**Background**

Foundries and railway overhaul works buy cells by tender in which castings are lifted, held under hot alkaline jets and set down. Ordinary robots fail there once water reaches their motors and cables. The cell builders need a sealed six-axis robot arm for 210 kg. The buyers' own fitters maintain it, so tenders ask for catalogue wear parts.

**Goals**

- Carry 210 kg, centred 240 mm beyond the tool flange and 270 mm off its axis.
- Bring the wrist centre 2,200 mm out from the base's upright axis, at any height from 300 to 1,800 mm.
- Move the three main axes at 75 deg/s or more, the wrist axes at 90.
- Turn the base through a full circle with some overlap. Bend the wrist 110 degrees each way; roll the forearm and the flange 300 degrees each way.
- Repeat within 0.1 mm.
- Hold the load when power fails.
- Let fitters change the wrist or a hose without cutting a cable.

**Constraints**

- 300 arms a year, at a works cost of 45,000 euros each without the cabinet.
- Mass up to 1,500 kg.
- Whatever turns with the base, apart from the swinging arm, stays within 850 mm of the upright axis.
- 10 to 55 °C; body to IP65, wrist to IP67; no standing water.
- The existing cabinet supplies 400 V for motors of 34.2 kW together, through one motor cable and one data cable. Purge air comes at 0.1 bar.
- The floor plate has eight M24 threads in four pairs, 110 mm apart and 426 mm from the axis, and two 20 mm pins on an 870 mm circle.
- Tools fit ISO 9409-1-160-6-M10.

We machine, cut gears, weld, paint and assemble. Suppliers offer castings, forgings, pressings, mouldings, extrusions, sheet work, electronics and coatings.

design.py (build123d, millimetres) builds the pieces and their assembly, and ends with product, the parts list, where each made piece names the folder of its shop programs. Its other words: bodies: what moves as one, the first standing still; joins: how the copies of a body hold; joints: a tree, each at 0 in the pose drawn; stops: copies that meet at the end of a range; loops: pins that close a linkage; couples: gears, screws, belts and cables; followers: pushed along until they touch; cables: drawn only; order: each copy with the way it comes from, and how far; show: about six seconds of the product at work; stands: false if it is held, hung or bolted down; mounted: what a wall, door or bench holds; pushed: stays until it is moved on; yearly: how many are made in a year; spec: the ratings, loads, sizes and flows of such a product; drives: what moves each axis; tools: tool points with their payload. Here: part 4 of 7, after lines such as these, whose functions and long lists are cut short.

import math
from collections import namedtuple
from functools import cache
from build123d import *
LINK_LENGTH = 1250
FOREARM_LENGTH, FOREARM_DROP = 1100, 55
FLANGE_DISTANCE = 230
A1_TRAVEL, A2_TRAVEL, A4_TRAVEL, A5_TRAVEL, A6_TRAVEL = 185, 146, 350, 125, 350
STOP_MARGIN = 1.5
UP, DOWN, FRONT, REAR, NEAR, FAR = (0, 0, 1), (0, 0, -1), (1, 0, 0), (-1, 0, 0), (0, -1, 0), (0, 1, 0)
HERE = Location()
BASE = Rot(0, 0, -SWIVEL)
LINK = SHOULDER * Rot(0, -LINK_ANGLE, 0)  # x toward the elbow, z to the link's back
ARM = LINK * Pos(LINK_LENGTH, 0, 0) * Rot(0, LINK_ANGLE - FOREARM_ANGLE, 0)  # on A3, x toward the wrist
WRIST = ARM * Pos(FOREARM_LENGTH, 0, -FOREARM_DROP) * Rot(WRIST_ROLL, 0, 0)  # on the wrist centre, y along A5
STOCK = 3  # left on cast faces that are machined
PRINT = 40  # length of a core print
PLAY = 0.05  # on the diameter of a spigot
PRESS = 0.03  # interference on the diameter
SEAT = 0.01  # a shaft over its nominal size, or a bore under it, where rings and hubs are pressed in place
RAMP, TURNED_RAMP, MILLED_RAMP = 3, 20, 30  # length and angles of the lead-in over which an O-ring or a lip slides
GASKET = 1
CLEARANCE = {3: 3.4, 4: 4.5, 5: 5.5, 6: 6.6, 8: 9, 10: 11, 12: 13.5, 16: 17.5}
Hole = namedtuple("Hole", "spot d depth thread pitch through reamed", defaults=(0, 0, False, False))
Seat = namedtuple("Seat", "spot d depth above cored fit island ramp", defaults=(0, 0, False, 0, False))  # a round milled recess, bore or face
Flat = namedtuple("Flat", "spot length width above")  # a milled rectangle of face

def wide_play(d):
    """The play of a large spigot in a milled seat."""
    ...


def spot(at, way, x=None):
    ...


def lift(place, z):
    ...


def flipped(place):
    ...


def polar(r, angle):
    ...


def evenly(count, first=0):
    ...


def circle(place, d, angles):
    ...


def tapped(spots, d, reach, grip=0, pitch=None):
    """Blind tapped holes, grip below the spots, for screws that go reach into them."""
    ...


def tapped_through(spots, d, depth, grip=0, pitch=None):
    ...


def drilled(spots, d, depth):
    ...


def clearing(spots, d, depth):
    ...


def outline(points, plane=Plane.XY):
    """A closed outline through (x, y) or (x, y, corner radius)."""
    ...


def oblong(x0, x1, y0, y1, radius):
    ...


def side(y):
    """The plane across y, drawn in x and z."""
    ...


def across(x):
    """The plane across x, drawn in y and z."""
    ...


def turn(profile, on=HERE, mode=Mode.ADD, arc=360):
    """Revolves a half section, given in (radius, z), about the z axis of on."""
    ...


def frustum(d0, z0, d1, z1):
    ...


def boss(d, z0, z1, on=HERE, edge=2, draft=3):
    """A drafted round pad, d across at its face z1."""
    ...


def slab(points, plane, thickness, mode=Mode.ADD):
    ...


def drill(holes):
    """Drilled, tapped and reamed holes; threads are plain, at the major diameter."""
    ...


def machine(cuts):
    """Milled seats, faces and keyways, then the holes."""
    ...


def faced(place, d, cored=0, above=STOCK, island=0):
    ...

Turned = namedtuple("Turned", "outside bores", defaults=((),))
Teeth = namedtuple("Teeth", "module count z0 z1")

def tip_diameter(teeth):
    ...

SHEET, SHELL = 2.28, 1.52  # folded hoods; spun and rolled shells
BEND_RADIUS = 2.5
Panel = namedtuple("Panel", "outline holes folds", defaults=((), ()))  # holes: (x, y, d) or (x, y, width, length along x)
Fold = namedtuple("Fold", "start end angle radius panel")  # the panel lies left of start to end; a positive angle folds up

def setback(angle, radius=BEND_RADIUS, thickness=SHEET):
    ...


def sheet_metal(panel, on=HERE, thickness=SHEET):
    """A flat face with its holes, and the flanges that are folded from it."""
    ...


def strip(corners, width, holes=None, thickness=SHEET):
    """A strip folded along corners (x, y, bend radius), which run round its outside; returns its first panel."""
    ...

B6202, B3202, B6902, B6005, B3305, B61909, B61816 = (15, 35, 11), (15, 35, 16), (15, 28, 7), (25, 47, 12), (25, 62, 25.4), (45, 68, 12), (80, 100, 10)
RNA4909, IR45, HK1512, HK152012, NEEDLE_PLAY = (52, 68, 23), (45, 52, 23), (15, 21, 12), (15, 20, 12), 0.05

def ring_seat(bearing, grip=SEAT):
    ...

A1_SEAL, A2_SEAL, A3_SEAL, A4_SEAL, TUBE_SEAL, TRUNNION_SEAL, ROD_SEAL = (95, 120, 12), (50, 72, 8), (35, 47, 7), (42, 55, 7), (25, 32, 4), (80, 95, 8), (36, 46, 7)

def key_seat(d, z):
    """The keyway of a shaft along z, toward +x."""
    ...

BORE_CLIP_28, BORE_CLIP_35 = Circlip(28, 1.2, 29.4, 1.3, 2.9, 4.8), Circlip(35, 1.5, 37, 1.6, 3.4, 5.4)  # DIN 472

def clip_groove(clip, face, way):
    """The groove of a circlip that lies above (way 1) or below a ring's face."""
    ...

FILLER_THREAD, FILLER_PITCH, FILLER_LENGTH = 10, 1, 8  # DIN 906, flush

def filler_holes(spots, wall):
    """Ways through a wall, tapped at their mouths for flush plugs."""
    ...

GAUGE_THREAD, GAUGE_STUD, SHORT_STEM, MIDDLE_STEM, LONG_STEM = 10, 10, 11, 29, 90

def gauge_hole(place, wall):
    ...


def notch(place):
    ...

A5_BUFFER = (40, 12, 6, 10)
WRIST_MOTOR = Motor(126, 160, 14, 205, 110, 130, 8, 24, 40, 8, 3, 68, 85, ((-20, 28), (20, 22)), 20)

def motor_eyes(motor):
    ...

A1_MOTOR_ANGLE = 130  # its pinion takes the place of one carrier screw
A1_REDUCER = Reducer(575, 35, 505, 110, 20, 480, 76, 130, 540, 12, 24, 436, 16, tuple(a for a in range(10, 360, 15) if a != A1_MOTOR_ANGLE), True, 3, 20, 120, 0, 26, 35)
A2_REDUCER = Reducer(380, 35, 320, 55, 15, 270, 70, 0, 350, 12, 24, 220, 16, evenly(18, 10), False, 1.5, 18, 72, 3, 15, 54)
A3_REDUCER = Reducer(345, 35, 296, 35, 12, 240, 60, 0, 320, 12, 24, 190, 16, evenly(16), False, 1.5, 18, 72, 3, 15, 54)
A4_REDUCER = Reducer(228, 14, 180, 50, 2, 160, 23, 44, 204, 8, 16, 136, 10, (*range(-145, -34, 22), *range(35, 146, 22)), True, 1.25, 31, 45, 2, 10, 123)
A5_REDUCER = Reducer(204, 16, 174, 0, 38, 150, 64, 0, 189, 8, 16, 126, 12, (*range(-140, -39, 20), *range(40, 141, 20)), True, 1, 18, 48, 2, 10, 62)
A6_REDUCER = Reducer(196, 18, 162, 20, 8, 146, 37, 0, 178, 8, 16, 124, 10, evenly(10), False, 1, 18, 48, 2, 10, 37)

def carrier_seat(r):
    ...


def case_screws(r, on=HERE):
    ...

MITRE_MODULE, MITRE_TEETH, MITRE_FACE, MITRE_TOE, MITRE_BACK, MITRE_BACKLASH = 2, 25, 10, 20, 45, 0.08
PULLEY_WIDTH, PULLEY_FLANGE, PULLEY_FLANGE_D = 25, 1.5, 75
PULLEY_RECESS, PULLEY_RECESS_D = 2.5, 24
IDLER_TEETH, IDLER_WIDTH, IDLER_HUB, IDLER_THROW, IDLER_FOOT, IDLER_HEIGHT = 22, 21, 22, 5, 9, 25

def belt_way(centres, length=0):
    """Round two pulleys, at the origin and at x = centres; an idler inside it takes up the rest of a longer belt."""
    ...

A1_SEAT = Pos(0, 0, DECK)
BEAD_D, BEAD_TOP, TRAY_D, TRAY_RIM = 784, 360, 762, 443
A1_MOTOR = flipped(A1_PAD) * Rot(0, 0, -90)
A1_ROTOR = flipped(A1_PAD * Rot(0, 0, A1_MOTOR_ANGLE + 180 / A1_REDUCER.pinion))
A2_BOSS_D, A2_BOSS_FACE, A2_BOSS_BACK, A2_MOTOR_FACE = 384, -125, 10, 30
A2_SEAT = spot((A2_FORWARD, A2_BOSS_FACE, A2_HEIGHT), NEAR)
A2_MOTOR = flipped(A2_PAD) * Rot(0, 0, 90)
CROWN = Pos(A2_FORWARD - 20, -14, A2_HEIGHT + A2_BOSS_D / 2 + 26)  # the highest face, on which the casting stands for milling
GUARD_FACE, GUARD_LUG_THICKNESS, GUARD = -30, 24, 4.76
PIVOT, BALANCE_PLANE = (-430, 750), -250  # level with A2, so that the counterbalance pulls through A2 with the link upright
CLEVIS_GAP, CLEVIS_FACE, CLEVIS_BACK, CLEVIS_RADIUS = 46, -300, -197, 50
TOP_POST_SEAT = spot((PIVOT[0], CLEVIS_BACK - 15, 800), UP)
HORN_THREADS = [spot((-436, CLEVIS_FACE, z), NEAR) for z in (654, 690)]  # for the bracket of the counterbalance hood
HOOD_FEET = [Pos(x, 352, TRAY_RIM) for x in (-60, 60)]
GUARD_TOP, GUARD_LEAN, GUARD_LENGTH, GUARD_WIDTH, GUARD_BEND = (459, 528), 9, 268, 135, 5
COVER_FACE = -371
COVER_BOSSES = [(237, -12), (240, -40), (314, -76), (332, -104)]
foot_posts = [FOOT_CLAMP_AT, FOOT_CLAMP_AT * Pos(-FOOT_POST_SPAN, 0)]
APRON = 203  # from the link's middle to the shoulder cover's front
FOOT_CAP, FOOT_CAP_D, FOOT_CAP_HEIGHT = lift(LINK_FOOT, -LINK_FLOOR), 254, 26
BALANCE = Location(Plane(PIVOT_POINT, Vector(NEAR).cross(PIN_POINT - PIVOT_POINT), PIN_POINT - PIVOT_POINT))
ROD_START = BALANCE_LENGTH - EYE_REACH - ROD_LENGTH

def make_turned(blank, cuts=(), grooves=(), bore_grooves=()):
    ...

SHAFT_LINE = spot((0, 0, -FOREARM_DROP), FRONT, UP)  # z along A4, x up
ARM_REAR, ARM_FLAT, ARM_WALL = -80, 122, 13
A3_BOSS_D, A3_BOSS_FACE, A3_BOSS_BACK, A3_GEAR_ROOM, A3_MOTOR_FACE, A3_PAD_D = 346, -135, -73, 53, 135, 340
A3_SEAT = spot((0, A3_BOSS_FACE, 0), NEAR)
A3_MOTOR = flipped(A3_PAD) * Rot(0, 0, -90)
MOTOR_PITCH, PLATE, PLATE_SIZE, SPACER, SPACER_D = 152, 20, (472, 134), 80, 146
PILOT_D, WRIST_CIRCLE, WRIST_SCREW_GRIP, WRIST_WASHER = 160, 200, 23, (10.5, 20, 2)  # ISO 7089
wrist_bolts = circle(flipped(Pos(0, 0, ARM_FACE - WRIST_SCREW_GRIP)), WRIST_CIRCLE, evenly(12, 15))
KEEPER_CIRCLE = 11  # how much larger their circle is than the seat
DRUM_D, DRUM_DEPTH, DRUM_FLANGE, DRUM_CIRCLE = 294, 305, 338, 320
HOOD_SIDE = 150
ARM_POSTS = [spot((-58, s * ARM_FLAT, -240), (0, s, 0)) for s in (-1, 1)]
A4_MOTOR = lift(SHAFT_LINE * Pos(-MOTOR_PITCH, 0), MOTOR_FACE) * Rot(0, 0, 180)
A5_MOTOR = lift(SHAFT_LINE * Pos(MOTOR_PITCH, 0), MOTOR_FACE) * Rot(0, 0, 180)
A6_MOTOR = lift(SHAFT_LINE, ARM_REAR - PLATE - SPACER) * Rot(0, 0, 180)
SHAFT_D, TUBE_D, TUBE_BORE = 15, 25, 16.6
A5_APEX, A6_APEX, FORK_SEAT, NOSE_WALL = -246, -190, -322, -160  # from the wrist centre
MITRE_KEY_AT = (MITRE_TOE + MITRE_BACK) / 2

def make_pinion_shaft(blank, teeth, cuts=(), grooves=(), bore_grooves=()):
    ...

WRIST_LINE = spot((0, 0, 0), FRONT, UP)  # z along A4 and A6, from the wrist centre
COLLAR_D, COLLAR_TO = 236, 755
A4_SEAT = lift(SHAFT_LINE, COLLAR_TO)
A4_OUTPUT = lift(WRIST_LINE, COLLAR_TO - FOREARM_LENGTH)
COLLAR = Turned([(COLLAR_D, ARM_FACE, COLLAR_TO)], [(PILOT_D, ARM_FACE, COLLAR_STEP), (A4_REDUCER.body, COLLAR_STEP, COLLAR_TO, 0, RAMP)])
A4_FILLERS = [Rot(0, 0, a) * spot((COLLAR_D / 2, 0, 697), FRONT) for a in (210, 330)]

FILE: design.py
A4_NOTCH_AT = 749
COLLAR_CUTS = [*filler_holes(A4_FILLERS, (COLLAR_D - PILOT_D) / 2), *tapped(case_screws(A4_REDUCER, Pos(0, 0, COLLAR_TO)), 8, 16, A4_REDUCER.flange_width), *tapped(wrist_bolts, 10, 20, WRIST_SCREW_GRIP),
               notch(spot((0, -COLLAR_D / 2, A4_NOTCH_AT), NEAR))]


def make_collar():
    return make_turned(COLLAR, COLLAR_CUTS)


# A cartridge carries a shaft with a mitre gear; z runs from the point where the gears' cones meet.
CARTRIDGE_D, CARTRIDGE_SEAT, CARTRIDGE_END, CARTRIDGE_CIRCLE, CARTRIDGE_SINK = 54, 101, 116, 66, 5.5
CARTRIDGE_BORES = [(ring_seat(B6202), MITRE_BACK, MITRE_BACK + B6202[2]), (31, MITRE_BACK + B6202[2], CARTRIDGE_END - B6202[2]), (ring_seat(B6202), CARTRIDGE_END - B6202[2], CARTRIDGE_END)]
CARTRIDGE = Turned([(CARTRIDGE_D - PLAY, MITRE_BACK, CARTRIDGE_SEAT), (B61816[0] + SEAT, CARTRIDGE_SEAT, CARTRIDGE_END)], CARTRIDGE_BORES)
# The swing housing's near cartridge is also its trunnion, with a track for the seal that keeps water from its bearing
TRUNNION_SEAT, TRUNNION_BOSS, TRUNNION_SEAL_AT = 91, 94, CARTRIDGE_END - B61816[2] - 1
TRUNNION = Turned([(CARTRIDGE_D - PLAY, MITRE_BACK, TRUNNION_SEAT), (B61816[0] + SEAT, TRUNNION_SEAT, CARTRIDGE_END, RAMP, 0)], CARTRIDGE_BORES)
BEARING_SPACER = Turned([(19.05, MITRE_BACK + B6202[2], CARTRIDGE_END - B6202[2])], [(15.75, MITRE_BACK + B6202[2], CARTRIDGE_END - B6202[2])])  # takes the end screw's pull past the balls
PULLEY_NOSE = 2
PULLEY_FLOOR = CARTRIDGE_END + PULLEY_NOSE + PULLEY_WIDTH - PULLEY_RECESS
BELT_PLANE = CARTRIDGE_END + PULLEY_NOSE + PULLEY_WIDTH / 2
WASHER = (6.4, 18, 1.6)  # ISO 7093
FAR_RISE = 16  # the A5 belt lies this much further out than the A6 belt, over its reducer
MITRE_KEY, PULLEY_KEY, FAR_PULLEY_KEY = key_seat(SHAFT_D, MITRE_KEY_AT), key_seat(SHAFT_D, 128), key_seat(SHAFT_D, 128 + FAR_RISE)
A5_CROSS, A6_CROSS, SWING_CROSS, A6_INPUT = spot((A5_APEX, 0, 0), FAR), spot((A6_APEX, 0, 0), NEAR), spot((0, 0, 0), NEAR), WRIST_LINE
A5_INPUT = spot((0, 0, 0), FAR)
CARTRIDGES = [A5_CROSS, A6_CROSS, SWING_CROSS, A6_INPUT]


def cartridge_screws(on):
    return circle(lift(on, CARTRIDGE_END - CARTRIDGE_SINK), CARTRIDGE_CIRCLE, evenly(6, 30))


def cartridge_seat(on, depth, seat=CARTRIDGE_SEAT):
    return [Seat(lift(on, seat), CARTRIDGE_D, depth, cored=CARTRIDGE_D - 10, fit=True), *tapped(cartridge_screws(on), 5, 10.5, CARTRIDGE_END - CARTRIDGE_SINK - seat)]


def cartridge_cuts(seat):
    return [*[Seat(lift(s, CARTRIDGE_SINK), 9.5, CARTRIDGE_SINK) for s in cartridge_screws(HERE)], *clearing(cartridge_screws(HERE), 5, CARTRIDGE_END - CARTRIDGE_SINK - seat)]


def cross_shaft(end, key):
    return Turned([(19, MITRE_TOE - 2, MITRE_TOE), (SHAFT_D + SEAT, MITRE_TOE, end)]), [MITRE_KEY, key, *tapped([Pos(0, 0, end)], 6, 10)]


CARTRIDGE_CUTS, TRUNNION_CUTS = cartridge_cuts(CARTRIDGE_SEAT), cartridge_cuts(TRUNNION_SEAT)
CROSS_SHAFT, LONG_CROSS_SHAFT = cross_shaft(PULLEY_FLOOR - 0.5, PULLEY_KEY), cross_shaft(PULLEY_FLOOR + FAR_RISE - 0.5, FAR_PULLEY_KEY)
A5_GEAR_FACE, A6_SEAT_AT, CAP_END = 100, 155, CARTRIDGE_END + FAR_RISE
A5_SEAT = spot((0, A5_GEAR_FACE, 0), NEAR)
A6_SEAT = lift(WRIST_LINE, A6_SEAT_AT)
A5_TEETH = Teeth(A5_REDUCER.module, A5_REDUCER.pinion, A5_GEAR_FACE, CAP_END - B3202[2])
A6_TEETH = Teeth(A6_REDUCER.module, A6_REDUCER.pinion, CARTRIDGE_END, A6_SEAT_AT - A6_REDUCER.back)
A5_PINION = Turned([(tip_diameter(A5_TEETH), A5_TEETH.z0, A5_TEETH.z1), (SHAFT_D + SEAT, A5_TEETH.z1, PULLEY_FLOOR + FAR_RISE - 0.5)])
A5_PINION_CUTS = LONG_CROSS_SHAFT[1][1:]
A6_PINION = Turned([(SHAFT_D + SEAT, MITRE_TOE + 0.5, A6_TEETH.z0), (tip_diameter(A6_TEETH), A6_TEETH.z0, A6_TEETH.z1)])
A6_PINION_CUTS = [MITRE_KEY, *tapped([flipped(Pos(0, 0, MITRE_TOE + 0.5))], 6, 10)]
CAP_RIM, CAP_ROOM, CAP_LIP = 120, 113, 1.4  # the pinion's bearing goes in from inside, between the lip and a circlip
A5_CAP = Turned([(A5_REDUCER.flange, A5_GEAR_FACE, CAP_RIM), (52, CAP_RIM, CAP_END + CAP_LIP)], [(154, A5_GEAR_FACE, CAP_ROOM), (ring_seat(B3202), CAP_ROOM, CAP_END), (30, CAP_END, CAP_END + CAP_LIP, 0.3, 0.3)])
CAP_GROOVE = clip_groove(BORE_CLIP_35, A5_TEETH.z1, -1)
a5_case_screws = circle(Pos(0, 0, CAP_RIM), A5_REDUCER.case_circle, evenly(A5_REDUCER.case_count, 180 / A5_REDUCER.case_count))
A5_FILLERS = circle(Pos(0, 0, CAP_RIM), 104, (-60, 60))
A5_CAP_CUTS = clearing(a5_case_screws, 8, CAP_RIM - A5_GEAR_FACE) + tapped_through(A5_FILLERS, FILLER_THREAD, CAP_RIM - A5_CAP.bores[0][2], pitch=FILLER_PITCH)


@cache
def make_cartridge():
    return make_turned(CARTRIDGE, CARTRIDGE_CUTS)


@cache
def make_bearing_spacer():
    return make_turned(BEARING_SPACER)


@cache
def make_cross_shaft():
    return make_turned(*CROSS_SHAFT)


def make_long_cross_shaft():
    return make_turned(*LONG_CROSS_SHAFT)


def make_trunnion():
    return make_turned(TRUNNION, TRUNNION_CUTS)


def make_a5_pinion():
    return make_pinion_shaft(A5_PINION, A5_TEETH, A5_PINION_CUTS)


def make_a6_pinion():
    return make_pinion_shaft(A6_PINION, A6_TEETH, A6_PINION_CUTS)


def make_a5_bearing_cap():
    return make_turned(A5_CAP, A5_CAP_CUTS, bore_grooves=[CAP_GROOVE])


# The fork's outline seen along A5: the centre and radius of its rear end, the radius round A5, and the degrees by which its flanks bow out
Oval = namedtuple("Oval", "rear rear_radius radius bow")
NEAR_OVAL, FAR_OVAL = Oval(-196, 83, 90, 2), Oval(-246, 68, 118, -8)
CHEEK_INSIDE, CHEEK_FLOOR, CHEEK_FACE, CHEEK_RIM = 104, 113, 130, 17
CHEEK_MIDDLE, CHEEK_FACING = -98, (446, 250, STOCK)  # what the face mill covers
# From cheek to cheek the outlines draw back, so that the body runs out round into a skirt over the A4 reducer's screws.
FORK_ROWS = [(-CHEEK_FACE - STOCK, NEAR_OVAL), (-115, Oval(-207, 90, 97, 2)), (-88, Oval(-240, 94, 101, 1)), (-48, Oval(-296, 99, 103, -1)), (0, Oval(-324, 107, 106, -4)),
             (48, Oval(-306, 98, 110, -7)), (88, Oval(-272, 82, 116, -9)), (115, Oval(-254, 73, 119, -9)), (CHEEK_FACE + STOCK, FAR_OVAL)]
FORK_SKIRT_D, FORK_SKIRT_BORE, FORK_SKIRT_GAP, FORK_HUB_D, FORK_SPIGOT = 231, 221, 1.5, 178, 4
FORK_SKIRT_FROM = COLLAR_TO + A4_REDUCER.flange_width + FORK_SKIRT_GAP - FOREARM_LENGTH
FORK_SKIRT = [(FORK_SKIRT_D / 2, FORK_SKIRT_FROM - STOCK), (FORK_SKIRT_D / 2, FORK_SEAT + 5, 12), (104, -300, 50), (84, -262)]
FORK_BOSS_RADIUS, FORK_BOSS_FACE, FORK_STEP_RADIUS, FORK_STEP, SWING_FACE = 106, 46, 116, 76, 40
FORK_ROOM = [(x, s * z, r) for s in (-1, 1) for x, z, r in ((-292, 66, 20), (-225, 66, 16), (-200, 32, 10), (-182, 31, 12), (NOSE_WALL, 14, 6))[::-s]]
FORK_ROOM_WIDTH = 144
# A side cover's crown and the room under it, in rows: height over the sealing face, how far inside its edge, and how far the rear end has drawn forward. Its screws sit in scallops.
SideCover = namedtuple("SideCover", "shape crown room seat")
NEAR_COVER = SideCover(NEAR_OVAL, ((-STOCK, 0, 0), (10, 4, 2), (21, 15, 12), (29, 33, 34), (34, 54, 64), (36, 74, 96)), ((-STOCK, CHEEK_RIM, 0), (8, 19, 0), (16, 23, 6), (23, 35, 33), (28, 55, 64)), 7)
FAR_COVER = SideCover(FAR_OVAL, ((-STOCK, 0, 0), (10, 0.7, 0), (22, 2.5, 0), (31, 7, 0), (37, 16, 0), (40, 32, 0)), ((-STOCK, CHEEK_RIM, 0), (14, 18, 0), (27, 19.5, 0), (32, 24, 0), (34, 33, 0)), 22)
SCALLOP_D, SCALLOP_DEPTH = 15, 18
COVER_PIPS = [(26, (-46, 0), 40), (12, (51, -2), 34)]  # round bosses on the near cover: diameter, place, height
COVER_DIMPLE, DIMPLE_SIZE, DIMPLE_DEPTH, DIMPLE_LEAN = Pos(-9, -37) * Rot(0, 0, 13), (42, 12), 2.5, 9
a4_bolts = circle(flipped(lift(A4_OUTPUT, -A4_REDUCER.back)), A4_REDUCER.carrier_circle, A4_REDUCER.carrier_angles)
a5_bolts = circle(flipped(A5_SEAT), A5_REDUCER.carrier_circle, A5_REDUCER.carrier_angles)


def flank(shape, inset):
    """Three points on the arc between the two round ends, from the front."""
    lean = 90 + math.degrees(math.asin((shape.radius - shape.rear_radius) * math.cos(math.radians(shape.bow)) / -shape.rear))
    front, rear = Vector(polar(shape.radius - inset, lean - shape.bow)), Vector(shape.rear, 0) + Vector(polar(shape.rear_radius - inset, lean + shape.bow))
    return front, (front + rear) / 2 + Vector(polar((front - rear).length / 2 * math.tan(math.radians(shape.bow / 2)), lean)), rear


def oval(shape, plane, inset=0):
    upper = flank(shape, inset)
    lower = [Vector(p.X, -p.Y) for p in upper[::-1]]
    with BuildSketch(plane) as sketch:
        with BuildLine():
            ThreePointArc(*upper)
            ThreePointArc(upper[-1], (shape.rear - shape.rear_radius + inset, 0), lower[0])
            ThreePointArc(*lower)
            ThreePointArc(lower[-1], (shape.radius - inset, 0), upper[0])
        make_face()
    return sketch.sketch


def rim_screws(shape):
    """Round the rim of a side cover, in x and y."""
    r0, r1 = shape.rear_radius - CHEEK_RIM / 2, shape.radius - CHEEK_RIM / 2
    arc = Edge.make_three_point_arc(*flank(shape, CHEEK_RIM / 2))
    top = [tuple(arc @ (k / 3))[:2] for k in range(4)] + [polar(r1, 45), (shape.rear + polar(r0, 135)[0], polar(r0, 135)[1])]
    return top + [(x, -y) for x, y in top] + [(r1, 0), (shape.rear - r0, 0)]


def cheek(way):
    return spot((0, way * CHEEK_FACE, 0), (0, way, 0))


def side_cover_screws(way):
    cover = FAR_COVER if way > 0 else NEAR_COVER
    return [cheek(way) * Pos(x, y, GASKET + cover.seat) for x, y in rim_screws(cover.shape)]


# Each wrist belt is 4 longer than its pulleys need, and is tensioned by a toothed idler inside it, which gives or takes 1.8 more
A5_BELT, A6_BELT = belt_way(-A5_APEX, 720), belt_way(-A6_APEX, 608)
IDLER_SEAT = BELT_PLANE - IDLER_WIDTH / 2 - IDLER_FOOT
IDLERS = [cross * Pos(belt[1].x - IDLER_THROW, belt[1].y, IDLER_SEAT + rise) for cross, belt, rise in ((A5_CROSS, A5_BELT, FAR_RISE), (A6_CROSS, A6_BELT, 0))]
# The swing housing's neck meets a buffer at each end of A5's travel
SWING_NECK_D, A5_BUFFER_AT, SCOOP_ANGLE = 200, 146, A5_TRAVEL + 3
A5_BUFFERS = [Rot(0, way * (A5_TRAVEL + STOP_MARGIN), 0) * spot((A5_BUFFER_AT, 0, -way * (SWING_NECK_D / 2 + A5_BUFFER[1])), (0, 0, way)) for way in (-1, 1)]
FORK_FILLERS = [spot((-255, 0, s * 106), (0, 0, s)) for s in (-1, 1)]
FORK_FILLER_HOLES = filler_holes(FORK_FILLERS, 40)
A4_GAUGE, A5_GAUGE = (spot((x, CHEEK_FACE, 0), FAR) for x in (A4_NOTCH_AT - FOREARM_LENGTH, 132))  # on two noses of the far cheek
NOSES = [(A4_GAUGE, 46, 9), (A5_GAUGE, -22, CHEEK_FACE - CHEEK_INSIDE)]  # where each joins the cheek, and its thickness
FORK_BACK, FORK_SKIRT_FACE = (flipped(lift(WRIST_LINE, x)) for x in (FORK_SEAT, FORK_SKIRT_FROM))
A5_CASE_THREADS = tapped([A5_INPUT * s for s in a5_case_screws], 8, 19, CAP_RIM - A5_GEAR_FACE + A5_REDUCER.flange_width)
TRUNNION_FACE, TRUNNION_BOSS_D = lift(SWING_CROSS, CARTRIDGE_END), 126
trunnion_keepers = circle(TRUNNION_FACE, B61816[1] + KEEPER_CIRCLE, evenly(3, 60))  # clear of the A6 belt
FORK_CUTS = [
    *[Flat(cheek(way) * Pos(CHEEK_MIDDLE, 0), *CHEEK_FACING) for way in (-1, 1)],
    *[Seat(lift(on, CHEEK_FLOOR), B61816[0] + 1, CHEEK_FLOOR - CARTRIDGE_SEAT, cored=CARTRIDGE_D - 10) for on in (A5_CROSS, A6_CROSS)],
    *cartridge_seat(A5_CROSS, 32),
    *cartridge_seat(A6_CROSS, 32),
    *[faced(s, 30) for s in IDLERS],
    *tapped(IDLERS, 6, 11),
    faced(TRUNNION_FACE, TRUNNION_BOSS_D + 4, 86),
    Seat(TRUNNION_FACE, ring_seat(B61816), B61816[2], cored=86, fit=True),
    Seat(lift(SWING_CROSS, CARTRIDGE_END - B61816[2]), TRUNNION_SEAL[1], TRUNNION_SEAL[2] + 1, cored=86, fit=True),
    *tapped(trunnion_keepers, 5, 9),
    Seat(cheek(1), A5_REDUCER.flange + wide_play(A5_REDUCER.flange), CHEEK_FACE - A5_GEAR_FACE + A5_REDUCER.flange_width, cored=A5_REDUCER.body - 10),
    Seat(lift(A5_INPUT, A5_GEAR_FACE - A5_REDUCER.flange_width), A5_REDUCER.body, A5_REDUCER.front + 2, cored=A5_REDUCER.body - 10, fit=True, ramp=True),
    *A5_CASE_THREADS,
    *tapped(side_cover_screws(-1), 5, 12, GASKET + NEAR_COVER.seat),
    *tapped(side_cover_screws(1), 5, 12, GASKET + FAR_COVER.seat),
    *[gauge_hole(s, thickness) for s, _, thickness in NOSES],
    faced(FORK_SKIRT_FACE, FORK_SKIRT_D + 4, 46),
    Seat(FORK_SKIRT_FACE, FORK_SKIRT_BORE, FORK_SEAT - FORK_SPIGOT - FORK_SKIRT_FROM, cored=46),
    Seat(lift(FORK_BACK, FORK_SPIGOT), FORK_SKIRT_BORE, FORK_SPIGOT + 1, island=FORK_HUB_D),
    Seat(lift(FORK_BACK, FORK_SPIGOT), carrier_seat(A4_REDUCER), FORK_SPIGOT, cored=46, fit=True),
    Seat(FORK_BACK, ring_seat(B3305), B3305[2], cored=46, fit=True),
    Seat(lift(FORK_BACK, -B3305[2]), 56, 7, cored=46),
    *tapped(a4_bolts, 10, 17, A4_REDUCER.back + A4_REDUCER.out),
    Hole(flipped(lift(WRIST_LINE, NOSE_WALL)), ring_seat(HK1512, PRESS), HK1512[2] + 2, reamed=True),  # a drawn cup takes its size and its hold from this fit
    *tapped(A5_BUFFERS, *A5_BUFFER[2:]),
    *FORK_FILLER_HOLES,
]


@cache
def fork_body():
    with BuildPart() as body:
        loft([oval(shape, side(y)) for y, shape in FORK_ROWS])
        split(bisect_by=across(FORK_SKIRT_FROM + 1))
        turn([(0, FORK_SKIRT[0][1]), *FORK_SKIRT, (0, FORK_SKIRT[-1][1])], WRIST_LINE)
        for way, shape in ((-1, NEAR_OVAL), (1, FAR_OVAL)):
            loft([oval(shape, side(way * y), inset) for y, inset in ((CHEEK_FLOOR, CHEEK_RIM + 1), (CHEEK_FACE + STOCK + 1, CHEEK_RIM))], ruled=True, mode=Mode.SUBTRACT)
        for s in FORK_FILLERS:
            boss(22, -10, 0, s, 2, 35)
        boss(TRUNNION_BOSS_D, CHEEK_FLOOR - 1, CARTRIDGE_END + STOCK, SWING_CROSS, 1)
        boss(24, CHEEK_FLOOR - 1 - IDLER_SEAT - FAR_RISE, STOCK, IDLERS[0], 1)
        for s, root, thickness in NOSES:
            slab([(math.copysign(11, -root), -11, 8), (root, -20), (root, 20), (math.copysign(11, -root), 11, 8)], Plane(lift(s, -thickness)), thickness)
    return body.part


@cache
def fork_gap():
    """All that the swing housing sweeps between the cheeks."""
    with BuildPart() as gap:
        reach = [(0, -CHEEK_INSIDE), (340, -CHEEK_INSIDE), (340, CHEEK_INSIDE), (0, CHEEK_INSIDE)]
        revolve(outline(reach, Plane(Rot(0, -SCOOP_ANGLE, 0))), Axis.Y, 2 * SCOOP_ANGLE)
        for way in (-1, 1):
            turn(frustum(2 * CHEEK_INSIDE + 1, 2, 2 * CHEEK_INSIDE + 1, 330), Rot(0, way * SCOOP_ANGLE, 0) * WRIST_LINE)
        turn(frustum(2 * FORK_BOSS_RADIUS - 8, -CHEEK_INSIDE, 2 * FORK_BOSS_RADIUS - 8, FORK_BOSS_FACE + 1), A5_INPUT)
        turn([(0, FORK_BOSS_FACE), (FORK_BOSS_RADIUS - 1, FORK_BOSS_FACE, 6), (FORK_BOSS_RADIUS, FORK_STEP - 2, 50), (FORK_STEP_RADIUS + 8, 120), (0, 120)], A5_INPUT, Mode.SUBTRACT)
        turn([(0, TRUNNION_BOSS), (TRUNNION_BOSS_D / 2 - 2, TRUNNION_BOSS, 3), (TRUNNION_BOSS_D / 2, 120), (0, 120)], SWING_CROSS, Mode.SUBTRACT)
        turn(frustum(A5_REDUCER.body - 2 * STOCK, 30, A5_REDUCER.body - 2 * STOCK, CHEEK_FLOOR), A5_INPUT)
        turn(frustum(A5_REDUCER.flange - 2 * STOCK, A5_GEAR_FACE - A5_REDUCER.flange_width + STOCK, A5_REDUCER.flange - 2 * STOCK, CHEEK_FLOOR), A5_INPUT)
        turn(frustum(88, 90, 88, CARTRIDGE_END + STOCK), SWING_CROSS)
        for s in A5_BUFFERS:
            turn(frustum(A5_BUFFER[0] + 2, 0, A5_BUFFER[0] + 4, 20), s * Rot(0, 0, 45))
    return gap.part


@cache
def fork_room():
    """The chamber of the two mitre pairs."""
    with BuildPart() as room:
        slab(FORK_ROOM, side(FORK_ROOM_WIDTH / 2), FORK_ROOM_WIDTH)
        for on in (A5_CROSS, A6_CROSS):
            turn(frustum(CARTRIDGE_D - 8, 0, CARTRIDGE_D - 8, CHEEK_FLOOR), on)
        turn(frustum(48, FORK_SKIRT_FROM - STOCK, 48, -280), WRIST_LINE)
    return room.part


def make_wrist_fork():
    with BuildPart() as fork:
        add(fork_body())
        add(fork_gap(), mode=Mode.SUBTRACT)
        add(fork_room(), mode=Mode.SUBTRACT)
        machine(FORK_CUTS)
    return fork.part


def side_cover_cuts(cover):
    screws = [Pos(x, y, cover.seat) for x, y in rim_screws(cover.shape)]
    return [Flat(flipped(Pos(CHEEK_MIDDLE, 0)), *CHEEK_FACING), *[faced(s, SCALLOP_D, above=SCALLOP_DEPTH) for s in screws], *clearing(screws, 5, cover.seat)]


def cover_sections(shape, rows, sunk=0):
    return [oval(shape._replace(rear=shape.rear + forward), Plane.XY.offset(z - sunk), inset) for z, inset, forward in rows]


def side_cover_core(cover):
    with BuildPart() as core:
        loft(cover_sections(cover.shape, [(-PRINT / 2, CHEEK_RIM + 2, 0), *cover.room]), ruled=True)
    return core.part


def cover_dimple():
    """A sunk oval whose floor follows the near cover's crown."""
    with BuildPart() as dimple:
        for z, lean in ((0, -DIMPLE_LEAN), (PRINT, DIMPLE_LEAN / 3)):
            with BuildSketch(Plane(lift(COVER_DIMPLE, z))):
                Ellipse(*[size + lean for size in DIMPLE_SIZE])
        loft(ruled=True)
        loft(cover_sections(NEAR_OVAL, NEAR_COVER.crown, DIMPLE_DEPTH), mode=Mode.SUBTRACT)
    return dimple.part


@cache
def side_cover_casting(cover):
    """A crowned dish; z runs outward from its sealing face."""
    with BuildPart() as dish:
        loft(cover_sections(cover.shape, cover.crown))
        if cover == NEAR_COVER:
            add(cover_dimple(), mode=Mode.SUBTRACT)
            for size, at, height in COVER_PIPS:
                boss(size, height - 10, height, Pos(*at), 2, 15)
        add(side_cover_core(cover), mode=Mode.SUBTRACT)
    return dish.part


def make_side_cover(cover):
    with BuildPart() as dish:
        add(side_cover_casting(cover))
        machine(side_cover_cuts(cover))
    return dish.part


def make_near_side_cover():
    return make_side_cover(NEAR_COVER)


def make_far_side_cover():
    return make_side_cover(FAR_COVER)


def make_gasket(shape):
    with BuildPart() as gasket:
        extrude(oval(shape, Plane.XY), GASKET)
        extrude(oval(shape, Plane.XY, CHEEK_RIM), GASKET, mode=Mode.SUBTRACT)
        drill(clearing([Pos(x, y, GASKET) for x, y in rim_screws(shape)], 5, GASKET))
    return gasket.part


def make_near_gasket():
    return make_gasket(NEAR_OVAL)


def make_far_gasket():
    return make_gasket(FAR_OVAL)


SWING_D, A6_GEAR_ROOM, A6_GEAR_ROOM_D = 184, 120, 124
SWING_PAD = lift(A5_INPUT, SWING_FACE)
A6_FILLERS = [WRIST_LINE * Rot(0, 0, a) * spot((SWING_NECK_D / 2 - 0.5, 0, A6_GEAR_ROOM + 7), FRONT) for a in (225, 315)]
SWING_FILLERS = [SWING_CROSS * Rot(0, 0, a) * spot((SWING_D / 2 - 1.5, 0, 28), FRONT) for a in (155, 205)]
SWING_JIG_HOLES = [*filler_holes(A6_FILLERS, (SWING_NECK_D - A6_GEAR_ROOM_D) / 2), *filler_holes(SWING_FILLERS, 22), notch(spot((A5_GAUGE.position.X, SWING_NECK_D / 2, 0), FAR))]
SWING_CUTS = [
    *SWING_JIG_HOLES,
    faced(SWING_PAD, SWING_D + 4),
    Seat(SWING_PAD, carrier_seat(A5_REDUCER), SWING_FACE - A5_GEAR_FACE + A5_REDUCER.out, fit=True),
    *tapped(a5_bolts, 12, 16, A5_REDUCER.out),
    faced(lift(SWING_CROSS, TRUNNION_SEAT), 96, CARTRIDGE_D - 10),
    *cartridge_seat(SWING_CROSS, 32, TRUNNION_SEAT),
    faced(A6_SEAT, SWING_NECK_D + 6, A6_REDUCER.body - 10),
    Seat(A6_SEAT, A6_REDUCER.body, A6_REDUCER.back + 1, cored=A6_GEAR_ROOM_D, fit=True, ramp=True),
    Seat(lift(WRIST_LINE, A6_GEAR_ROOM), B61816[0] + 1, A6_GEAR_ROOM - CARTRIDGE_SEAT, cored=CARTRIDGE_D - 10),
    *cartridge_seat(A6_INPUT, 40),
    *tapped(case_screws(A6_REDUCER, A6_SEAT), 8, 17, A6_REDUCER.flange_width),
]


@cache
def swing_body():
    with BuildPart() as body:
        turn([(0, 10), (66, 10), (84, 66, 40), (SWING_NECK_D / 2 - 3, 112, 20), (SWING_NECK_D / 2, 128, 20), (SWING_NECK_D / 2, A6_SEAT_AT + STOCK), (0, A6_SEAT_AT + STOCK)], WRIST_LINE)
        turn([(0, SWING_FACE + STOCK), (FORK_BOSS_RADIUS + 3.5, SWING_FACE + STOCK), (FORK_BOSS_RADIUS + 4, FORK_STEP - 4), (FORK_STEP_RADIUS + 4, FORK_STEP - 4), (FORK_STEP_RADIUS + 5, 120), (0, 120)], A5_INPUT, Mode.SUBTRACT)
        turn([(0, -SWING_FACE - STOCK), (SWING_D / 2 - 2, -SWING_FACE - STOCK, 2), (SWING_D / 2, 0), (SWING_D / 2 - 4, 66, 26), (46, 87, 4), (43, TRUNNION_SEAT + STOCK), (0, TRUNNION_SEAT + STOCK)], SWING_CROSS)
    return body.part


@cache
def swing_core():
    body = A6_REDUCER.body / 2 - STOCK
    with BuildPart() as core:
        turn([(40, 40), (63, 40), (72, 68), (82, 106, 6), (54, 106, 6), (40, 88, 6)], WRIST_LINE)
        slab([(0, -100), (120, -100), (120, 100), (0, 100)], side(100), 94, Mode.SUBTRACT)
        turn([(0, -26), (36, -26, 6), (38, -8), (70, -6, 10), (68, 62, 20), (23, 66), (23, TRUNNION_SEAT + STOCK), (0, TRUNNION_SEAT + STOCK)], SWING_CROSS)
        turn([(0, 0), (29, 0), (29, 62), (23, 66), (23, A6_GEAR_ROOM), (A6_GEAR_ROOM_D / 2, A6_GEAR_ROOM), (A6_GEAR_ROOM_D / 2, A6_SEAT_AT - 18), (body, A6_SEAT_AT - 18), (body, A6_SEAT_AT + STOCK), (0, A6_SEAT_AT + STOCK)], WRIST_LINE)
    return core.part


def make_swing_housing():
    with BuildPart() as housing:
        add(swing_body())
        add(swing_core(), mode=Mode.SUBTRACT)
        machine(SWING_CUTS)
    return housing.part


# Tool flange to ISO 9409-1-160-6-M10: 160 pitch circle, 100 H7 pilot, 10 H7 pin hole
FLANGE_D, FLANGE_NECK_D, FLANGE_BACK, FLANGE_DISC, FLANGE_CIRCLE, FLANGE_PILOT, FLANGE_PILOT_DEPTH, FLANGE_SINK = 200, 162, 187, 206, 160, 100, 8, 12
A6_FACE = A6_SEAT_AT + A6_REDUCER.out
FLANGE_FACE = Pos(0, 0, FLANGE_DISTANCE)
TOOL_FLANGE = Turned([(FLANGE_NECK_D, FLANGE_BACK, FLANGE_DISC), (FLANGE_D, FLANGE_DISC, FLANGE_DISTANCE)])
flange_screws = circle(lift(FLANGE_FACE, -FLANGE_SINK), A6_REDUCER.carrier_circle, A6_REDUCER.carrier_angles)
FLANGE_CUTS = [Seat(flipped(Pos(0, 0, FLANGE_BACK)), carrier_seat(A6_REDUCER), A6_FACE - FLANGE_BACK, fit=True), Seat(FLANGE_FACE, FLANGE_PILOT, FLANGE_PILOT_DEPTH, fit=True),
               *[Seat(lift(s, FLANGE_SINK), 17.5, FLANGE_SINK) for s in flange_screws], *clearing(flange_screws, 10, FLANGE_DISTANCE - FLANGE_SINK - A6_FACE),
               *tapped(circle(FLANGE_FACE, FLANGE_CIRCLE, evenly(6, 30)), 10, 12), Hole(FLANGE_FACE * Pos(FLANGE_CIRCLE / 2, 0), 10, 12, reamed=True)]
A6_NOTCH_AT = 196
FLANGE_RIM_HOLES = [notch(spot((FLANGE_NECK_D / 2, 0, A6_NOTCH_AT), FRONT))]


def make_tool_flange():
    return make_turned(TOOL_FLANGE, FLANGE_CUTS + FLANGE_RIM_HOLES)


# The bracket of A6's mastering cartridge stands on the far side, under two of the reducer's screws
BRACKET_AT, BRACKET_FOOT, BRACKET_HEIGHT, BRACKET_INSIDE = A6_SEAT_AT + A6_REDUCER.flange_width, 6, 32, 82
A6_BRACKET = lift(WRIST_LINE, BRACKET_AT) * Rot(0, 0, -90)
A6_GAUGE = spot((BRACKET_INSIDE + SHORT_STEM, 0, A6_NOTCH_AT - BRACKET_AT), FRONT)
bracket_screws = circle(Pos(0, 0, BRACKET_FOOT), A6_REDUCER.case_circle, [s * 180 / A6_REDUCER.case_count for s in (-1, 1)])
BRACKET_OUTLINE = [(x, s * y, r) for s in (-1, 1) for x, y, r in ((BRACKET_INSIDE, 9, 10), (77.5, 26, 2), (97, 26, 2))[::-s]]
BRACKET_POST = oblong(BRACKET_INSIDE, BRACKET_INSIDE + SHORT_STEM, -8, 8, 2)
BRACKET_CUTS = [*clearing(bracket_screws, 8, BRACKET_FOOT), gauge_hole(A6_GAUGE, SHORT_STEM)]


def make_gauge_bracket():
    with BuildPart() as bracket:
        slab(BRACKET_OUTLINE, Plane.XY, BRACKET_FOOT)
        slab(BRACKET_POST, Plane.XY, BRACKET_HEIGHT)
        machine(BRACKET_CUTS)
    return bracket.part


# ================================================================ covers
# Counterbalance hood: the near face, a chamfer, the top and a lip, with a return at the front and a welded rear plate
TOP_POST, CROWN_POST, BUFFER_POST = 28, 60, 55  # lengths of the posts under the hoods
BALANCE_HOOD_NEAR, BALANCE_HOOD_REAR, BALANCE_HOOD_TOP = CLEVIS_FACE - 156 - SHEET, -570, TOP_POST_SEAT.position.Z + TOP_POST + SHEET
BALANCE_HOOD_SCREWS = [spot((-390, BALANCE_HOOD_NEAR, 665), NEAR), spot((BALANCE_HOOD_REAR - SHEET, CLEVIS_FACE - 30, 665), REAR)]
BALANCE_HOOD_FAR, BALANCE_HOOD_FRONT, BALANCE_HOOD_EAVE, BALANCE_HOOD_CHAMFER, BALANCE_HOOD_LIP = -40, 60, 796, 90, 100
BALANCE_HOOD_HEM = [(BALANCE_HOOD_FRONT - 12, 297), (-110, 312, 900), (-290, 356, 700), (-463, 434, 600), (BALANCE_HOOD_REAR, 520, 20)]
LINK_CUTOUT, RETURN_WIDTH = -145, 140  # the link leans back into the top as far as this
BARREL_CUTOUT, BARREL_CUTOUT_WIDTH = -375, 120  # the barrel rises through the top as the link leans forward
CHAMFER_ANGLE = math.degrees(math.atan2(BALANCE_HOOD_CHAMFER, BALANCE_HOOD_TOP - BALANCE_HOOD_EAVE))

def balance_hood_panels():
    length, eave, ridge, square = BALANCE_HOOD_FRONT - 10 - BALANCE_HOOD_REAR, setback(CHAMFER_ANGLE), setback(90 - CHAMFER_ANGLE), setback(90)
    short, top_of_face, front = LINK_CUTOUT - BALANCE_HOOD_REAR, BALANCE_HOOD_EAVE - eave, BALANCE_HOOD_FRONT - square
    slope = math.hypot(BALANCE_HOOD_CHAMFER, BALANCE_HOOD_TOP - BALANCE_HOOD_EAVE) - eave - ridge
    width = BALANCE_HOOD_FAR - BALANCE_HOOD_NEAR - BALANCE_HOOD_CHAMFER - ridge - square
    post = TOP_POST_SEAT.position
    lip_from = post.X + 60 - BALANCE_HOOD_REAR
    lip = Panel([(0, 0), (length - lip_from, 0), (length - lip_from, BALANCE_HOOD_LIP, 10), (0, BALANCE_HOOD_LIP, 10)])
    cut, (left, right) = BARREL_CUTOUT - BALANCE_HOOD_REAR, [BALANCE_PLANE + s * BARREL_CUTOUT_WIDTH / 2 - BALANCE_HOOD_NEAR - BALANCE_HOOD_CHAMFER - ridge for s in (-1, 1)]
    top = Panel([(0, 0), (short, 0), (short, left, 5), (cut, left, 50), (cut, right, 50), (short, right, 5), (short, width - 45, 12), (length, width - 45, 5), (length, width), (0, width)], [(post.X - BALANCE_HOOD_REAR, post.Y - BALANCE_HOOD_NEAR - BALANCE_HOOD_CHAMFER - ridge, CLEARANCE[8])],
                [Fold((lip_from, width), (length, width), -90, BEND_RADIUS, lip)])
    chamfer_face = Panel([(0, 0), (length, 0), (length, slope - 14, 5), (short + 14, slope - 14, 5), (short, slope), (0, slope)], folds=[Fold((0, slope), (short, slope), CHAMFER_ANGLE - 90, BEND_RADIUS, top)])
    foot, height = BALANCE_HOOD_HEM[0][1], top_of_face - 8 - BALANCE_HOOD_HEM[0][1]
    front_return = Panel([(0, 0), (height, 0), (height, 22, 4), (height - 150, 42, 40), (height - 230, RETURN_WIDTH, 30), (0, RETURN_WIDTH - 60, 8)])
    return Panel([(front, foot), (front, foot + height), (front - 6, foot + height), (BALANCE_HOOD_FRONT - 10, top_of_face), (BALANCE_HOOD_REAR, top_of_face), *BALANCE_HOOD_HEM[:0:-1]], [(BALANCE_HOOD_SCREWS[0].position.X, BALANCE_HOOD_SCREWS[0].position.Z, CLEARANCE[8])],
                 [Fold((BALANCE_HOOD_REAR, top_of_face), (BALANCE_HOOD_FRONT - 10, top_of_face), -CHAMFER_ANGLE, BEND_RADIUS, chamfer_face), Fold((front, foot + height), (front, foot), -90, BEND_RADIUS, front_return)])


BALANCE_HOOD = balance_hood_panels()
BALANCE_HOOD_END = Panel([(BALANCE_HOOD_NEAR, 530), (BALANCE_HOOD_FAR, 530), (BALANCE_HOOD_FAR, BALANCE_HOOD_TOP, BEND_RADIUS + SHEET), (BALANCE_HOOD_NEAR + BALANCE_HOOD_CHAMFER, BALANCE_HOOD_TOP), (BALANCE_HOOD_NEAR, BALANCE_HOOD_EAVE)],
                         [(BALANCE_HOOD_SCREWS[1].position.Y, BALANCE_HOOD_SCREWS[1].position.Z, CLEARANCE[8])])
# The hood hangs on a folded bracket that is screwed to the horn's near cheek and reaches out to its face and its rear plate
HOOD_BRACKET_FOOT, HOOD_BRACKET_TOP, HOOD_BRACKET_WEB, HOOD_BRACKET_FLANGE = 635, 705, -412, 50
HOOD_BRACKET_CORNERS = [(BALANCE_HOOD_REAR, CLEVIS_FACE - HOOD_BRACKET_FLANGE, 0), (BALANCE_HOOD_REAR, CLEVIS_FACE, GUARD_BEND), (HOOD_BRACKET_WEB, CLEVIS_FACE, GUARD_BEND),
                        (HOOD_BRACKET_WEB, BALANCE_HOOD_NEAR + SHEET + GUARD, GUARD_BEND), (HOOD_BRACKET_WEB + HOOD_BRACKET_FLANGE, BALANCE_HOOD_NEAR + SHEET + GUARD, 0)]
HOOD_BRACKET = strip([(x, -y, r) for x, y, r in HOOD_BRACKET_CORNERS], HOOD_BRACKET_TOP - HOOD_BRACKET_FOOT, {1: [(HOOD_BRACKET_TOP - s.position.Z, s.position.X - BALANCE_HOOD_REAR, CLEARANCE[8]) for s in HORN_THREADS]}, GUARD)
HOOD_BRACKET_PLACE = Location(Plane((*HOOD_BRACKET_CORNERS[0][:2], HOOD_BRACKET_TOP), DOWN, FRONT))
HOOD_BRACKET_THREADS = tapped_through([HOOD_BRACKET_PLACE.inverse() * s for s in BALANCE_HOOD_SCREWS], 8, GUARD, SHEET)


def make_sheet(panel, on=HERE):
    with BuildPart() as cover:
        sheet_metal(panel, on)
    return cover.part


def make_balance_hood():
    return make_sheet(BALANCE_HOOD)


def make_balance_hood_end():
    return make_sheet(BALANCE_HOOD_END)


def make_tapped_bracket(panel, threads):
    with BuildPart() as bracket:
        sheet_metal(panel, thickness=GUARD)
        drill(threads)
    return bracket.part


def make_hood_bracket():
    return make_tapped_bracket(HOOD_BRACKET, HOOD_BRACKET_THREADS)


# Shoulder cover, on the link: a plate on its outer face, folded round its front and in two facets round the foot
APRON_BEND, APRON_TOP, APRON_TO = 24, 384, -45
FACETS = [(-76, -APRON), (-160, -130), (-226, -142)]  # corners, in the link's x and z
FACETS_FROM = -325


def shoulder_cover_panels():
    edge, start = -APRON + setback(90, APRON_BEND), 133
    width = APRON_TO - COVER_FACE - APRON_BEND
    near = FACETS_FROM - COVER_FACE - APRON_BEND
    ways = [math.degrees(math.atan2(b[1] - a[1], a[0] - b[0])) for a, b in zip(FACETS, FACETS[1:])]
    turns = [-ways[0], ways[0] - ways[1]]
    backs = [setback(turns[0]), setback(turns[1], thickness=0)]
    lengths = [math.dist(*FACETS[:2]) - sum(backs), math.dist(*FACETS[1:]) - backs[1]]
    span = width - near
    lip = Panel([(0, 0), (span, 0), (span, lengths[1], 6), (0, lengths[1], 6)])
    facet = Panel([(0, 0), (span, 0), (span, lengths[0]), (0, lengths[0])], folds=[Fold((0, lengths[0]), (span, lengths[0]), turns[1], BEND_RADIUS, lip)])
    eye = Panel([(0, 0), (62, 0), (62, 24, 8), (0, 24, 8)], [(31, 13, 9, 34)])
    end = APRON_TOP - FACETS[0][0] - backs[0]
    front = Panel([(0, 0), (APRON_TOP - start, 0), (APRON_TOP - start + 8, near), (end, near), (end, width), (30, width), (0, width - 105)], [(100, 14, 7, 62)],
                  [Fold((end, width), (end, near), turns[0], BEND_RADIUS, facet), Fold((34, width), (96, width), 90, BEND_RADIUS, eye)])
    return Panel([(start, edge), (APRON_TOP, edge), (APRON_TOP - 2, -130, 20), (278, 58, 6), (106, 42, 6)], [(x, z, CLEARANCE[6]) for x, z in COVER_BOSSES], [Fold((APRON_TOP, edge), (start, edge), -90, APRON_BEND, front)])


SHOULDER_COVER = shoulder_cover_panels()


def make_shoulder_cover():
    return make_sheet(SHOULDER_COVER)


# Column hood, over the A1 and A2 motors: one drawn shell. Its rim carries on the shoulder cover's facets; it swells round the A2 motor, sweeps down over the A1 motor and closes in a flat far wall.
HOOD_RIM, HOOD_SHOULDER, HOOD_FAR, HOOD_TRIM = -38, 410, 430, 20  # along A2
HOOD_TOP, HOOD_HEM, HOOD_ADDENDUM = CROWN.position.Z + CROWN_POST + SHELL, 452, 380
HOOD_SKEW = 12  # the draw leans toward the front
COLUMN_HOOD = Location(Plane((0, HOOD_RIM, HOOD_HEM), (*polar(1, -HOOD_SKEW), 0), (*polar(1, 90 - HOOD_SKEW), 0)))  # z along the draw
# The corners inside which its outline runs, in x and z, from the foot of the front over the top to the foot of the rear: at the rim, at the shoulder and round the far wall.
# The last two close the pan under the hem, where it is trimmed.
HOOD_CORNERS = [
    ((630, HOOD_ADDENDUM), (490, HOOD_ADDENDUM), (400, 430)),
    ((640, 550), (530, 530), (440, 540)),
    ((612, 612), (554, 596), (462, 610)),
    ((562, 665), (581, 650), (484, 660)),
    ((538, 688), (596, 690), (494, 700)),
    ((546, 712), (602, 724), (498, 730)),
    ((556, 776), (605, 776), (498, 770)),
    ((562, 798), (605, 812), (494, 800)),
    ((543, 820), (599, 851), (486, 828)),
    ((482, 914), (568, 936), (466, 878)),
    ((426, 1000), (512, 1000), (440, 908)),
    ((392, HOOD_TOP), (456, HOOD_TOP), (415, 924)),
    ((350, HOOD_TOP), (420, HOOD_TOP), (395, 928)),
    ((310, HOOD_TOP), (390, HOOD_TOP), (375, 926)),
    ((250, HOOD_TOP), (350, 1026), (352, 912)),
    ((130, 960), (238, 950), (290, 850)),
    ((20, 830), (126, 812), (180, 730)),
    ((-110, 775), (-6, 755), (60, 670)),
    ((-290, 770), (-185, 750), (-60, 655)),
    ((-392, 730), (-278, 715), (-130, 620)),
    ((-396, 580), (-282, 580), (-146, 540)),
    ((-400, HOOD_ADDENDUM), (-286, HOOD_ADDENDUM), (-150, 430)),
    ((-120, HOOD_ADDENDUM), (-60, HOOD_ADDENDUM + 8), (0, 430)),
    ((350, HOOD_ADDENDUM), (280, HOOD_ADDENDUM + 8), (250, 430)),
]
HOOD_LIP, HOOD_HEM_SLOPE = (592, 638), 17  # the hem rises to the shoulder cover's lip
HOOD_STATIONS, HOOD_SPAN = 30, 12  # steps from section to section, and along each of a section's splines


def hood_ring(t):
    """Points round the hood, t of the way from beyond its rim to its far wall: each corner runs along a Bezier rail, and a B-spline rounds the corners."""
    corners = []
    for rim, shoulder, wall in HOOD_CORNERS:
        rim, shoulder, edge, wall = (Vector(x, y, z) for (x, z), y in ((rim, HOOD_RIM - HOOD_TRIM), (shoulder, HOOD_SHOULDER), (shoulder, HOOD_FAR), (wall, HOOD_FAR)))
        rail = [rim, rim + (shoulder - rim) * 0.4, rim + (shoulder - rim) * 0.7, shoulder, edge, wall]
        corners.append(sum((p * (math.comb(5, k) * t**k * (1 - t) ** (5 - k)) for k, p in enumerate(rail)), Vector()))
    ring = []
    for k in range(len(corners)):
        a, b, c, e = (corners[k - back] for back in (3, 2, 1, 0))
        ring += [(a + b * 4 + c) / 6, (a + (b + c) * 23 + e) / 48]
    return ring


def hood_section(t, wall):
    ring, ahead = hood_ring(t), hood_ring(t + 0.001)
    slope = lambda points, k: (points[(k + 1) % len(points)] - points[k - 1]) / 2
    inward = [slope(ring, k).cross(ahead[k] - p).normalized() for k, p in enumerate(ring)]
    inward = {0: [Vector(n.X, 0, n.Z) / (1 - n.Y**2) for n in inward], 1: [Vector(NEAR)] * len(ring)}.get(t, inward)  # the two ends stay flat
    points = [p + n * wall for p, n in zip(ring, inward)]
    spans = [[j % len(points) for j in range(k, k + HOOD_SPAN + 1)] for k in range(0, len(points), HOOD_SPAN)]
    return Wire([Edge.make_spline([points[j] for j in span], [slope(points, span[0]), slope(points, span[-1])], parameters=list(range(HOOD_SPAN + 1)), scale=False) for span in spans])


@cache
def hood_form(wall):
    """The closed pan from which the hood is trimmed, or all that lies wall inside it."""
    return Solid.make_loft([COLUMN_HOOD.inverse() * hood_section(k / HOOD_STATIONS, wall) for k in range(HOOD_STATIONS + 1)])


# The far wall is screwed to an angle on the tray's two feet
HOOD_ANGLE_LENGTH, HOOD_ANGLE_FROM, HOOD_ANGLE_HEIGHT = 200, 338, 150
HOOD_SCREWS = [spot((x, HOOD_FAR, z), FAR) for x in (-70, 70) for z in (490, 570)]
HOOD_HOLES = [*HOOD_SCREWS, lift(CROWN, CROWN_POST + SHELL)]
HOOD_ANGLE_BEND = HOOD_FAR - SHELL - setback(90, GUARD_BEND, GUARD)
HOOD_ANGLE = Panel([(-HOOD_ANGLE_LENGTH / 2, HOOD_ANGLE_FROM, 8), (HOOD_ANGLE_LENGTH / 2, HOOD_ANGLE_FROM, 8), (HOOD_ANGLE_LENGTH / 2, HOOD_ANGLE_BEND), (-HOOD_ANGLE_LENGTH / 2, HOOD_ANGLE_BEND)],
                   [(s.position.X, s.position.Y, CLEARANCE[8]) for s in HOOD_FEET],
                   [Fold((-HOOD_ANGLE_LENGTH / 2, HOOD_ANGLE_BEND), (HOOD_ANGLE_LENGTH / 2, HOOD_ANGLE_BEND), 90, GUARD_BEND, Panel([(0, 0), (HOOD_ANGLE_LENGTH, 0), (HOOD_ANGLE_LENGTH, HOOD_ANGLE_HEIGHT, 8), (0, HOOD_ANGLE_HEIGHT, 8)]))])
HOOD_ANGLE_THREADS = tapped_through([Pos(0, 0, -TRAY_RIM) * s for s in HOOD_SCREWS], 8, GUARD, SHELL)


def make_column_hood():
    own = COLUMN_HOOD.inverse()
    lip = own * spot((HOOD_LIP[0], HOOD_RIM, HOOD_LIP[1]), UP)
    with BuildPart() as hood:
        add(hood_form(0))
        split(bisect_by=Plane(own * spot((0, HOOD_RIM, 0), FAR)))
        split(bisect_by=Plane(own * Pos(0, 0, HOOD_HEM)))
        split(bisect_by=Plane(lip * Rot(0, 0, -HOOD_SKEW) * Rot(0, -HOOD_HEM_SLOPE, 0)))
        add(hood_form(SHELL), mode=Mode.SUBTRACT)
        drill(clearing([own * s for s in HOOD_HOLES], 8, SHELL))
    return hood.part


def make_hood_angle():
    return make_tapped_bracket(HOOD_ANGLE, HOOD_ANGLE_THREADS)


# Elbow hood, over the three wrist motors: a folded strip between two welded sides
ELBOW_HOOD_CORNERS = [(-20, 214, 0), (-356, 214, BEND_RADIUS), (-398, -FOREARM_DROP, 120), (-374, -320, BEND_RADIUS), (-245, -324, BEND_RADIUS), (-30, -302, 0)]
ELBOW_CUTOUT = 178
ELBOW_HOOD = strip(ELBOW_HOOD_CORNERS, 2 * HOOD_SIDE)
ELBOW_POSTS = ARM_POSTS + [A6_MOTOR * s for s in motor_eyes(WRIST_MOTOR)]
ARM_POST, MOTOR_POST = HOOD_SIDE - ARM_FLAT, HOOD_SIDE - WRIST_MOTOR.square // 2
cutout_ends = [(x, s * math.sqrt(ELBOW_CUTOUT**2 - x**2)) for x, s in ((ELBOW_HOOD_CORNERS[-1][0], -1), (ELBOW_HOOD_CORNERS[0][0], 1))]
ELBOW_SIDE = Panel([*[(x, z, r + SHEET) if r else (x, z) for x, z, r in ELBOW_HOOD_CORNERS], cutout_ends[0], (-100, 0), cutout_ends[1]], [(s.position.X, s.position.Z, CLEARANCE[8]) for s in ELBOW_POSTS[::2]] + [(0, 0, 2 * ELBOW_CUTOUT)])


def make_elbow_hood():
    return make_sheet(ELBOW_HOOD)


@cache
def make_elbow_hood_side():
    return make_sheet(ELBOW_SIDE)


def make_foot_cap():
    """The spun dish over the link's foot bolts; z runs from the inside of its crown to its rim."""
    r = FOOT_CAP_D / 2
    with BuildPart() as cap:
        turn([(CLEARANCE[8] / 2, 0), (r - 1, 0, FOOT_CAP_CORNER), (r, FOOT_CAP_RIM), (r + SHELL, FOOT_CAP_RIM), (r - 1 + SHELL, -SHELL, FOOT_CAP_CORNER + SHELL), (CLEARANCE[8] / 2, -SHELL)])
        drill(FOOT_CAP_HOLES)
    return cap.part


FOOT_CAP_CORNER, FOOT_CAP_RIM = 12, FOOT_CAP_HEIGHT - 0.5
FOOT_CAP_HOLES = drilled([flipped(Pos(0, 0, -SHELL)) * s for s in foot_posts], 17, SHELL)
DRUM_CORNER, DRUM_LIP = 24, 5
DRUM_HOLES = clearing(circle(flipped(Pos(0, 0, DRUM_DEPTH - SHELL)), DRUM_CIRCLE, evenly(6, 30)), 6, SHELL)


def make_a3_motor_cover():
    """A spun drum; z runs from the inside of its closed end to its flange."""
    r, rim = DRUM_D / 2, DRUM_FLANGE / 2
    with BuildPart() as drum:
        turn([(0, 0), (r - 4, 0, DRUM_CORNER), (r, DRUM_DEPTH, DRUM_LIP + SHELL), (rim, DRUM_DEPTH), (rim, DRUM_DEPTH - SHELL), (r + SHELL, DRUM_DEPTH - SHELL, DRUM_LIP), (r - 4 + SHELL, -SHELL, DRUM_CORNER + SHELL), (0, -SHELL)])
        drill(DRUM_HOLES)
    return drum.part


# ================================================================ places
# Outputs of the reducers, and the shafts that turn; each lies along its z, with its key and first tooth toward x.
A1_CENTRE_GEAR = A1_SEAT * Rot(0, 0, A1_MOTOR_ANGLE)
A2_OUT = LINK * spot((0, A2_BOSS_FACE, 0), NEAR)
A3_OUT = LINK * spot((LINK_LENGTH, A3_BOSS_FACE, 0), NEAR)
A4_OUT, A5_OUT = WRIST * A4_OUTPUT, WRIST * A5_SEAT
A6_LINE = WRIST * spot((0, 0, 0), FRONT, FAR)
A6_OUT = lift(A6_LINE, A6_SEAT_AT)
A2_ROTOR = lift(A2_OUT, A2_BOSS_FACE - A2_MOTOR_FACE)
A3_ROTOR = lift(A3_OUT, A3_BOSS_FACE - A3_MOTOR_FACE)
ARM_LINE = ARM * SHAFT_LINE
A4_DRIVE, A5_DRIVE, A6_DRIVE = (WRIST * spot((-FOREARM_LENGTH, 0, 0), FRONT, x) for x in (UP, FAR, NEAR))
A6_ROTOR = lift(A6_DRIVE, ARM_REAR - PLATE - SPACER)
ROD_PLACE = lift(BALANCE, ROD_START)
MAIN_MOTORS, MAIN_ROTORS = [A1_MOTOR, A2_MOTOR, ARM * A3_MOTOR], [A1_ROTOR, A2_ROTOR, A3_ROTOR]
WRIST_MOTORS, WRIST_ROTORS = [ARM * A4_MOTOR, ARM * A5_MOTOR, ARM * A6_MOTOR], [ARM * A4_MOTOR, ARM * A5_MOTOR, A6_ROTOR]
REDUCERS = {1: (A1_REDUCER, BASE * A1_SEAT, A1_SEAT), 2: (A2_REDUCER, A2_SEAT, A2_OUT), 3: (A3_REDUCER, ARM * A3_SEAT, A3_OUT),
            4: (A4_REDUCER, ARM * A4_SEAT, A4_OUT), 5: (A5_REDUCER, A5_OUT, A5_OUT), 6: (A6_REDUCER, WRIST * A6_SEAT, A6_OUT)}  # sizes, case, carrier
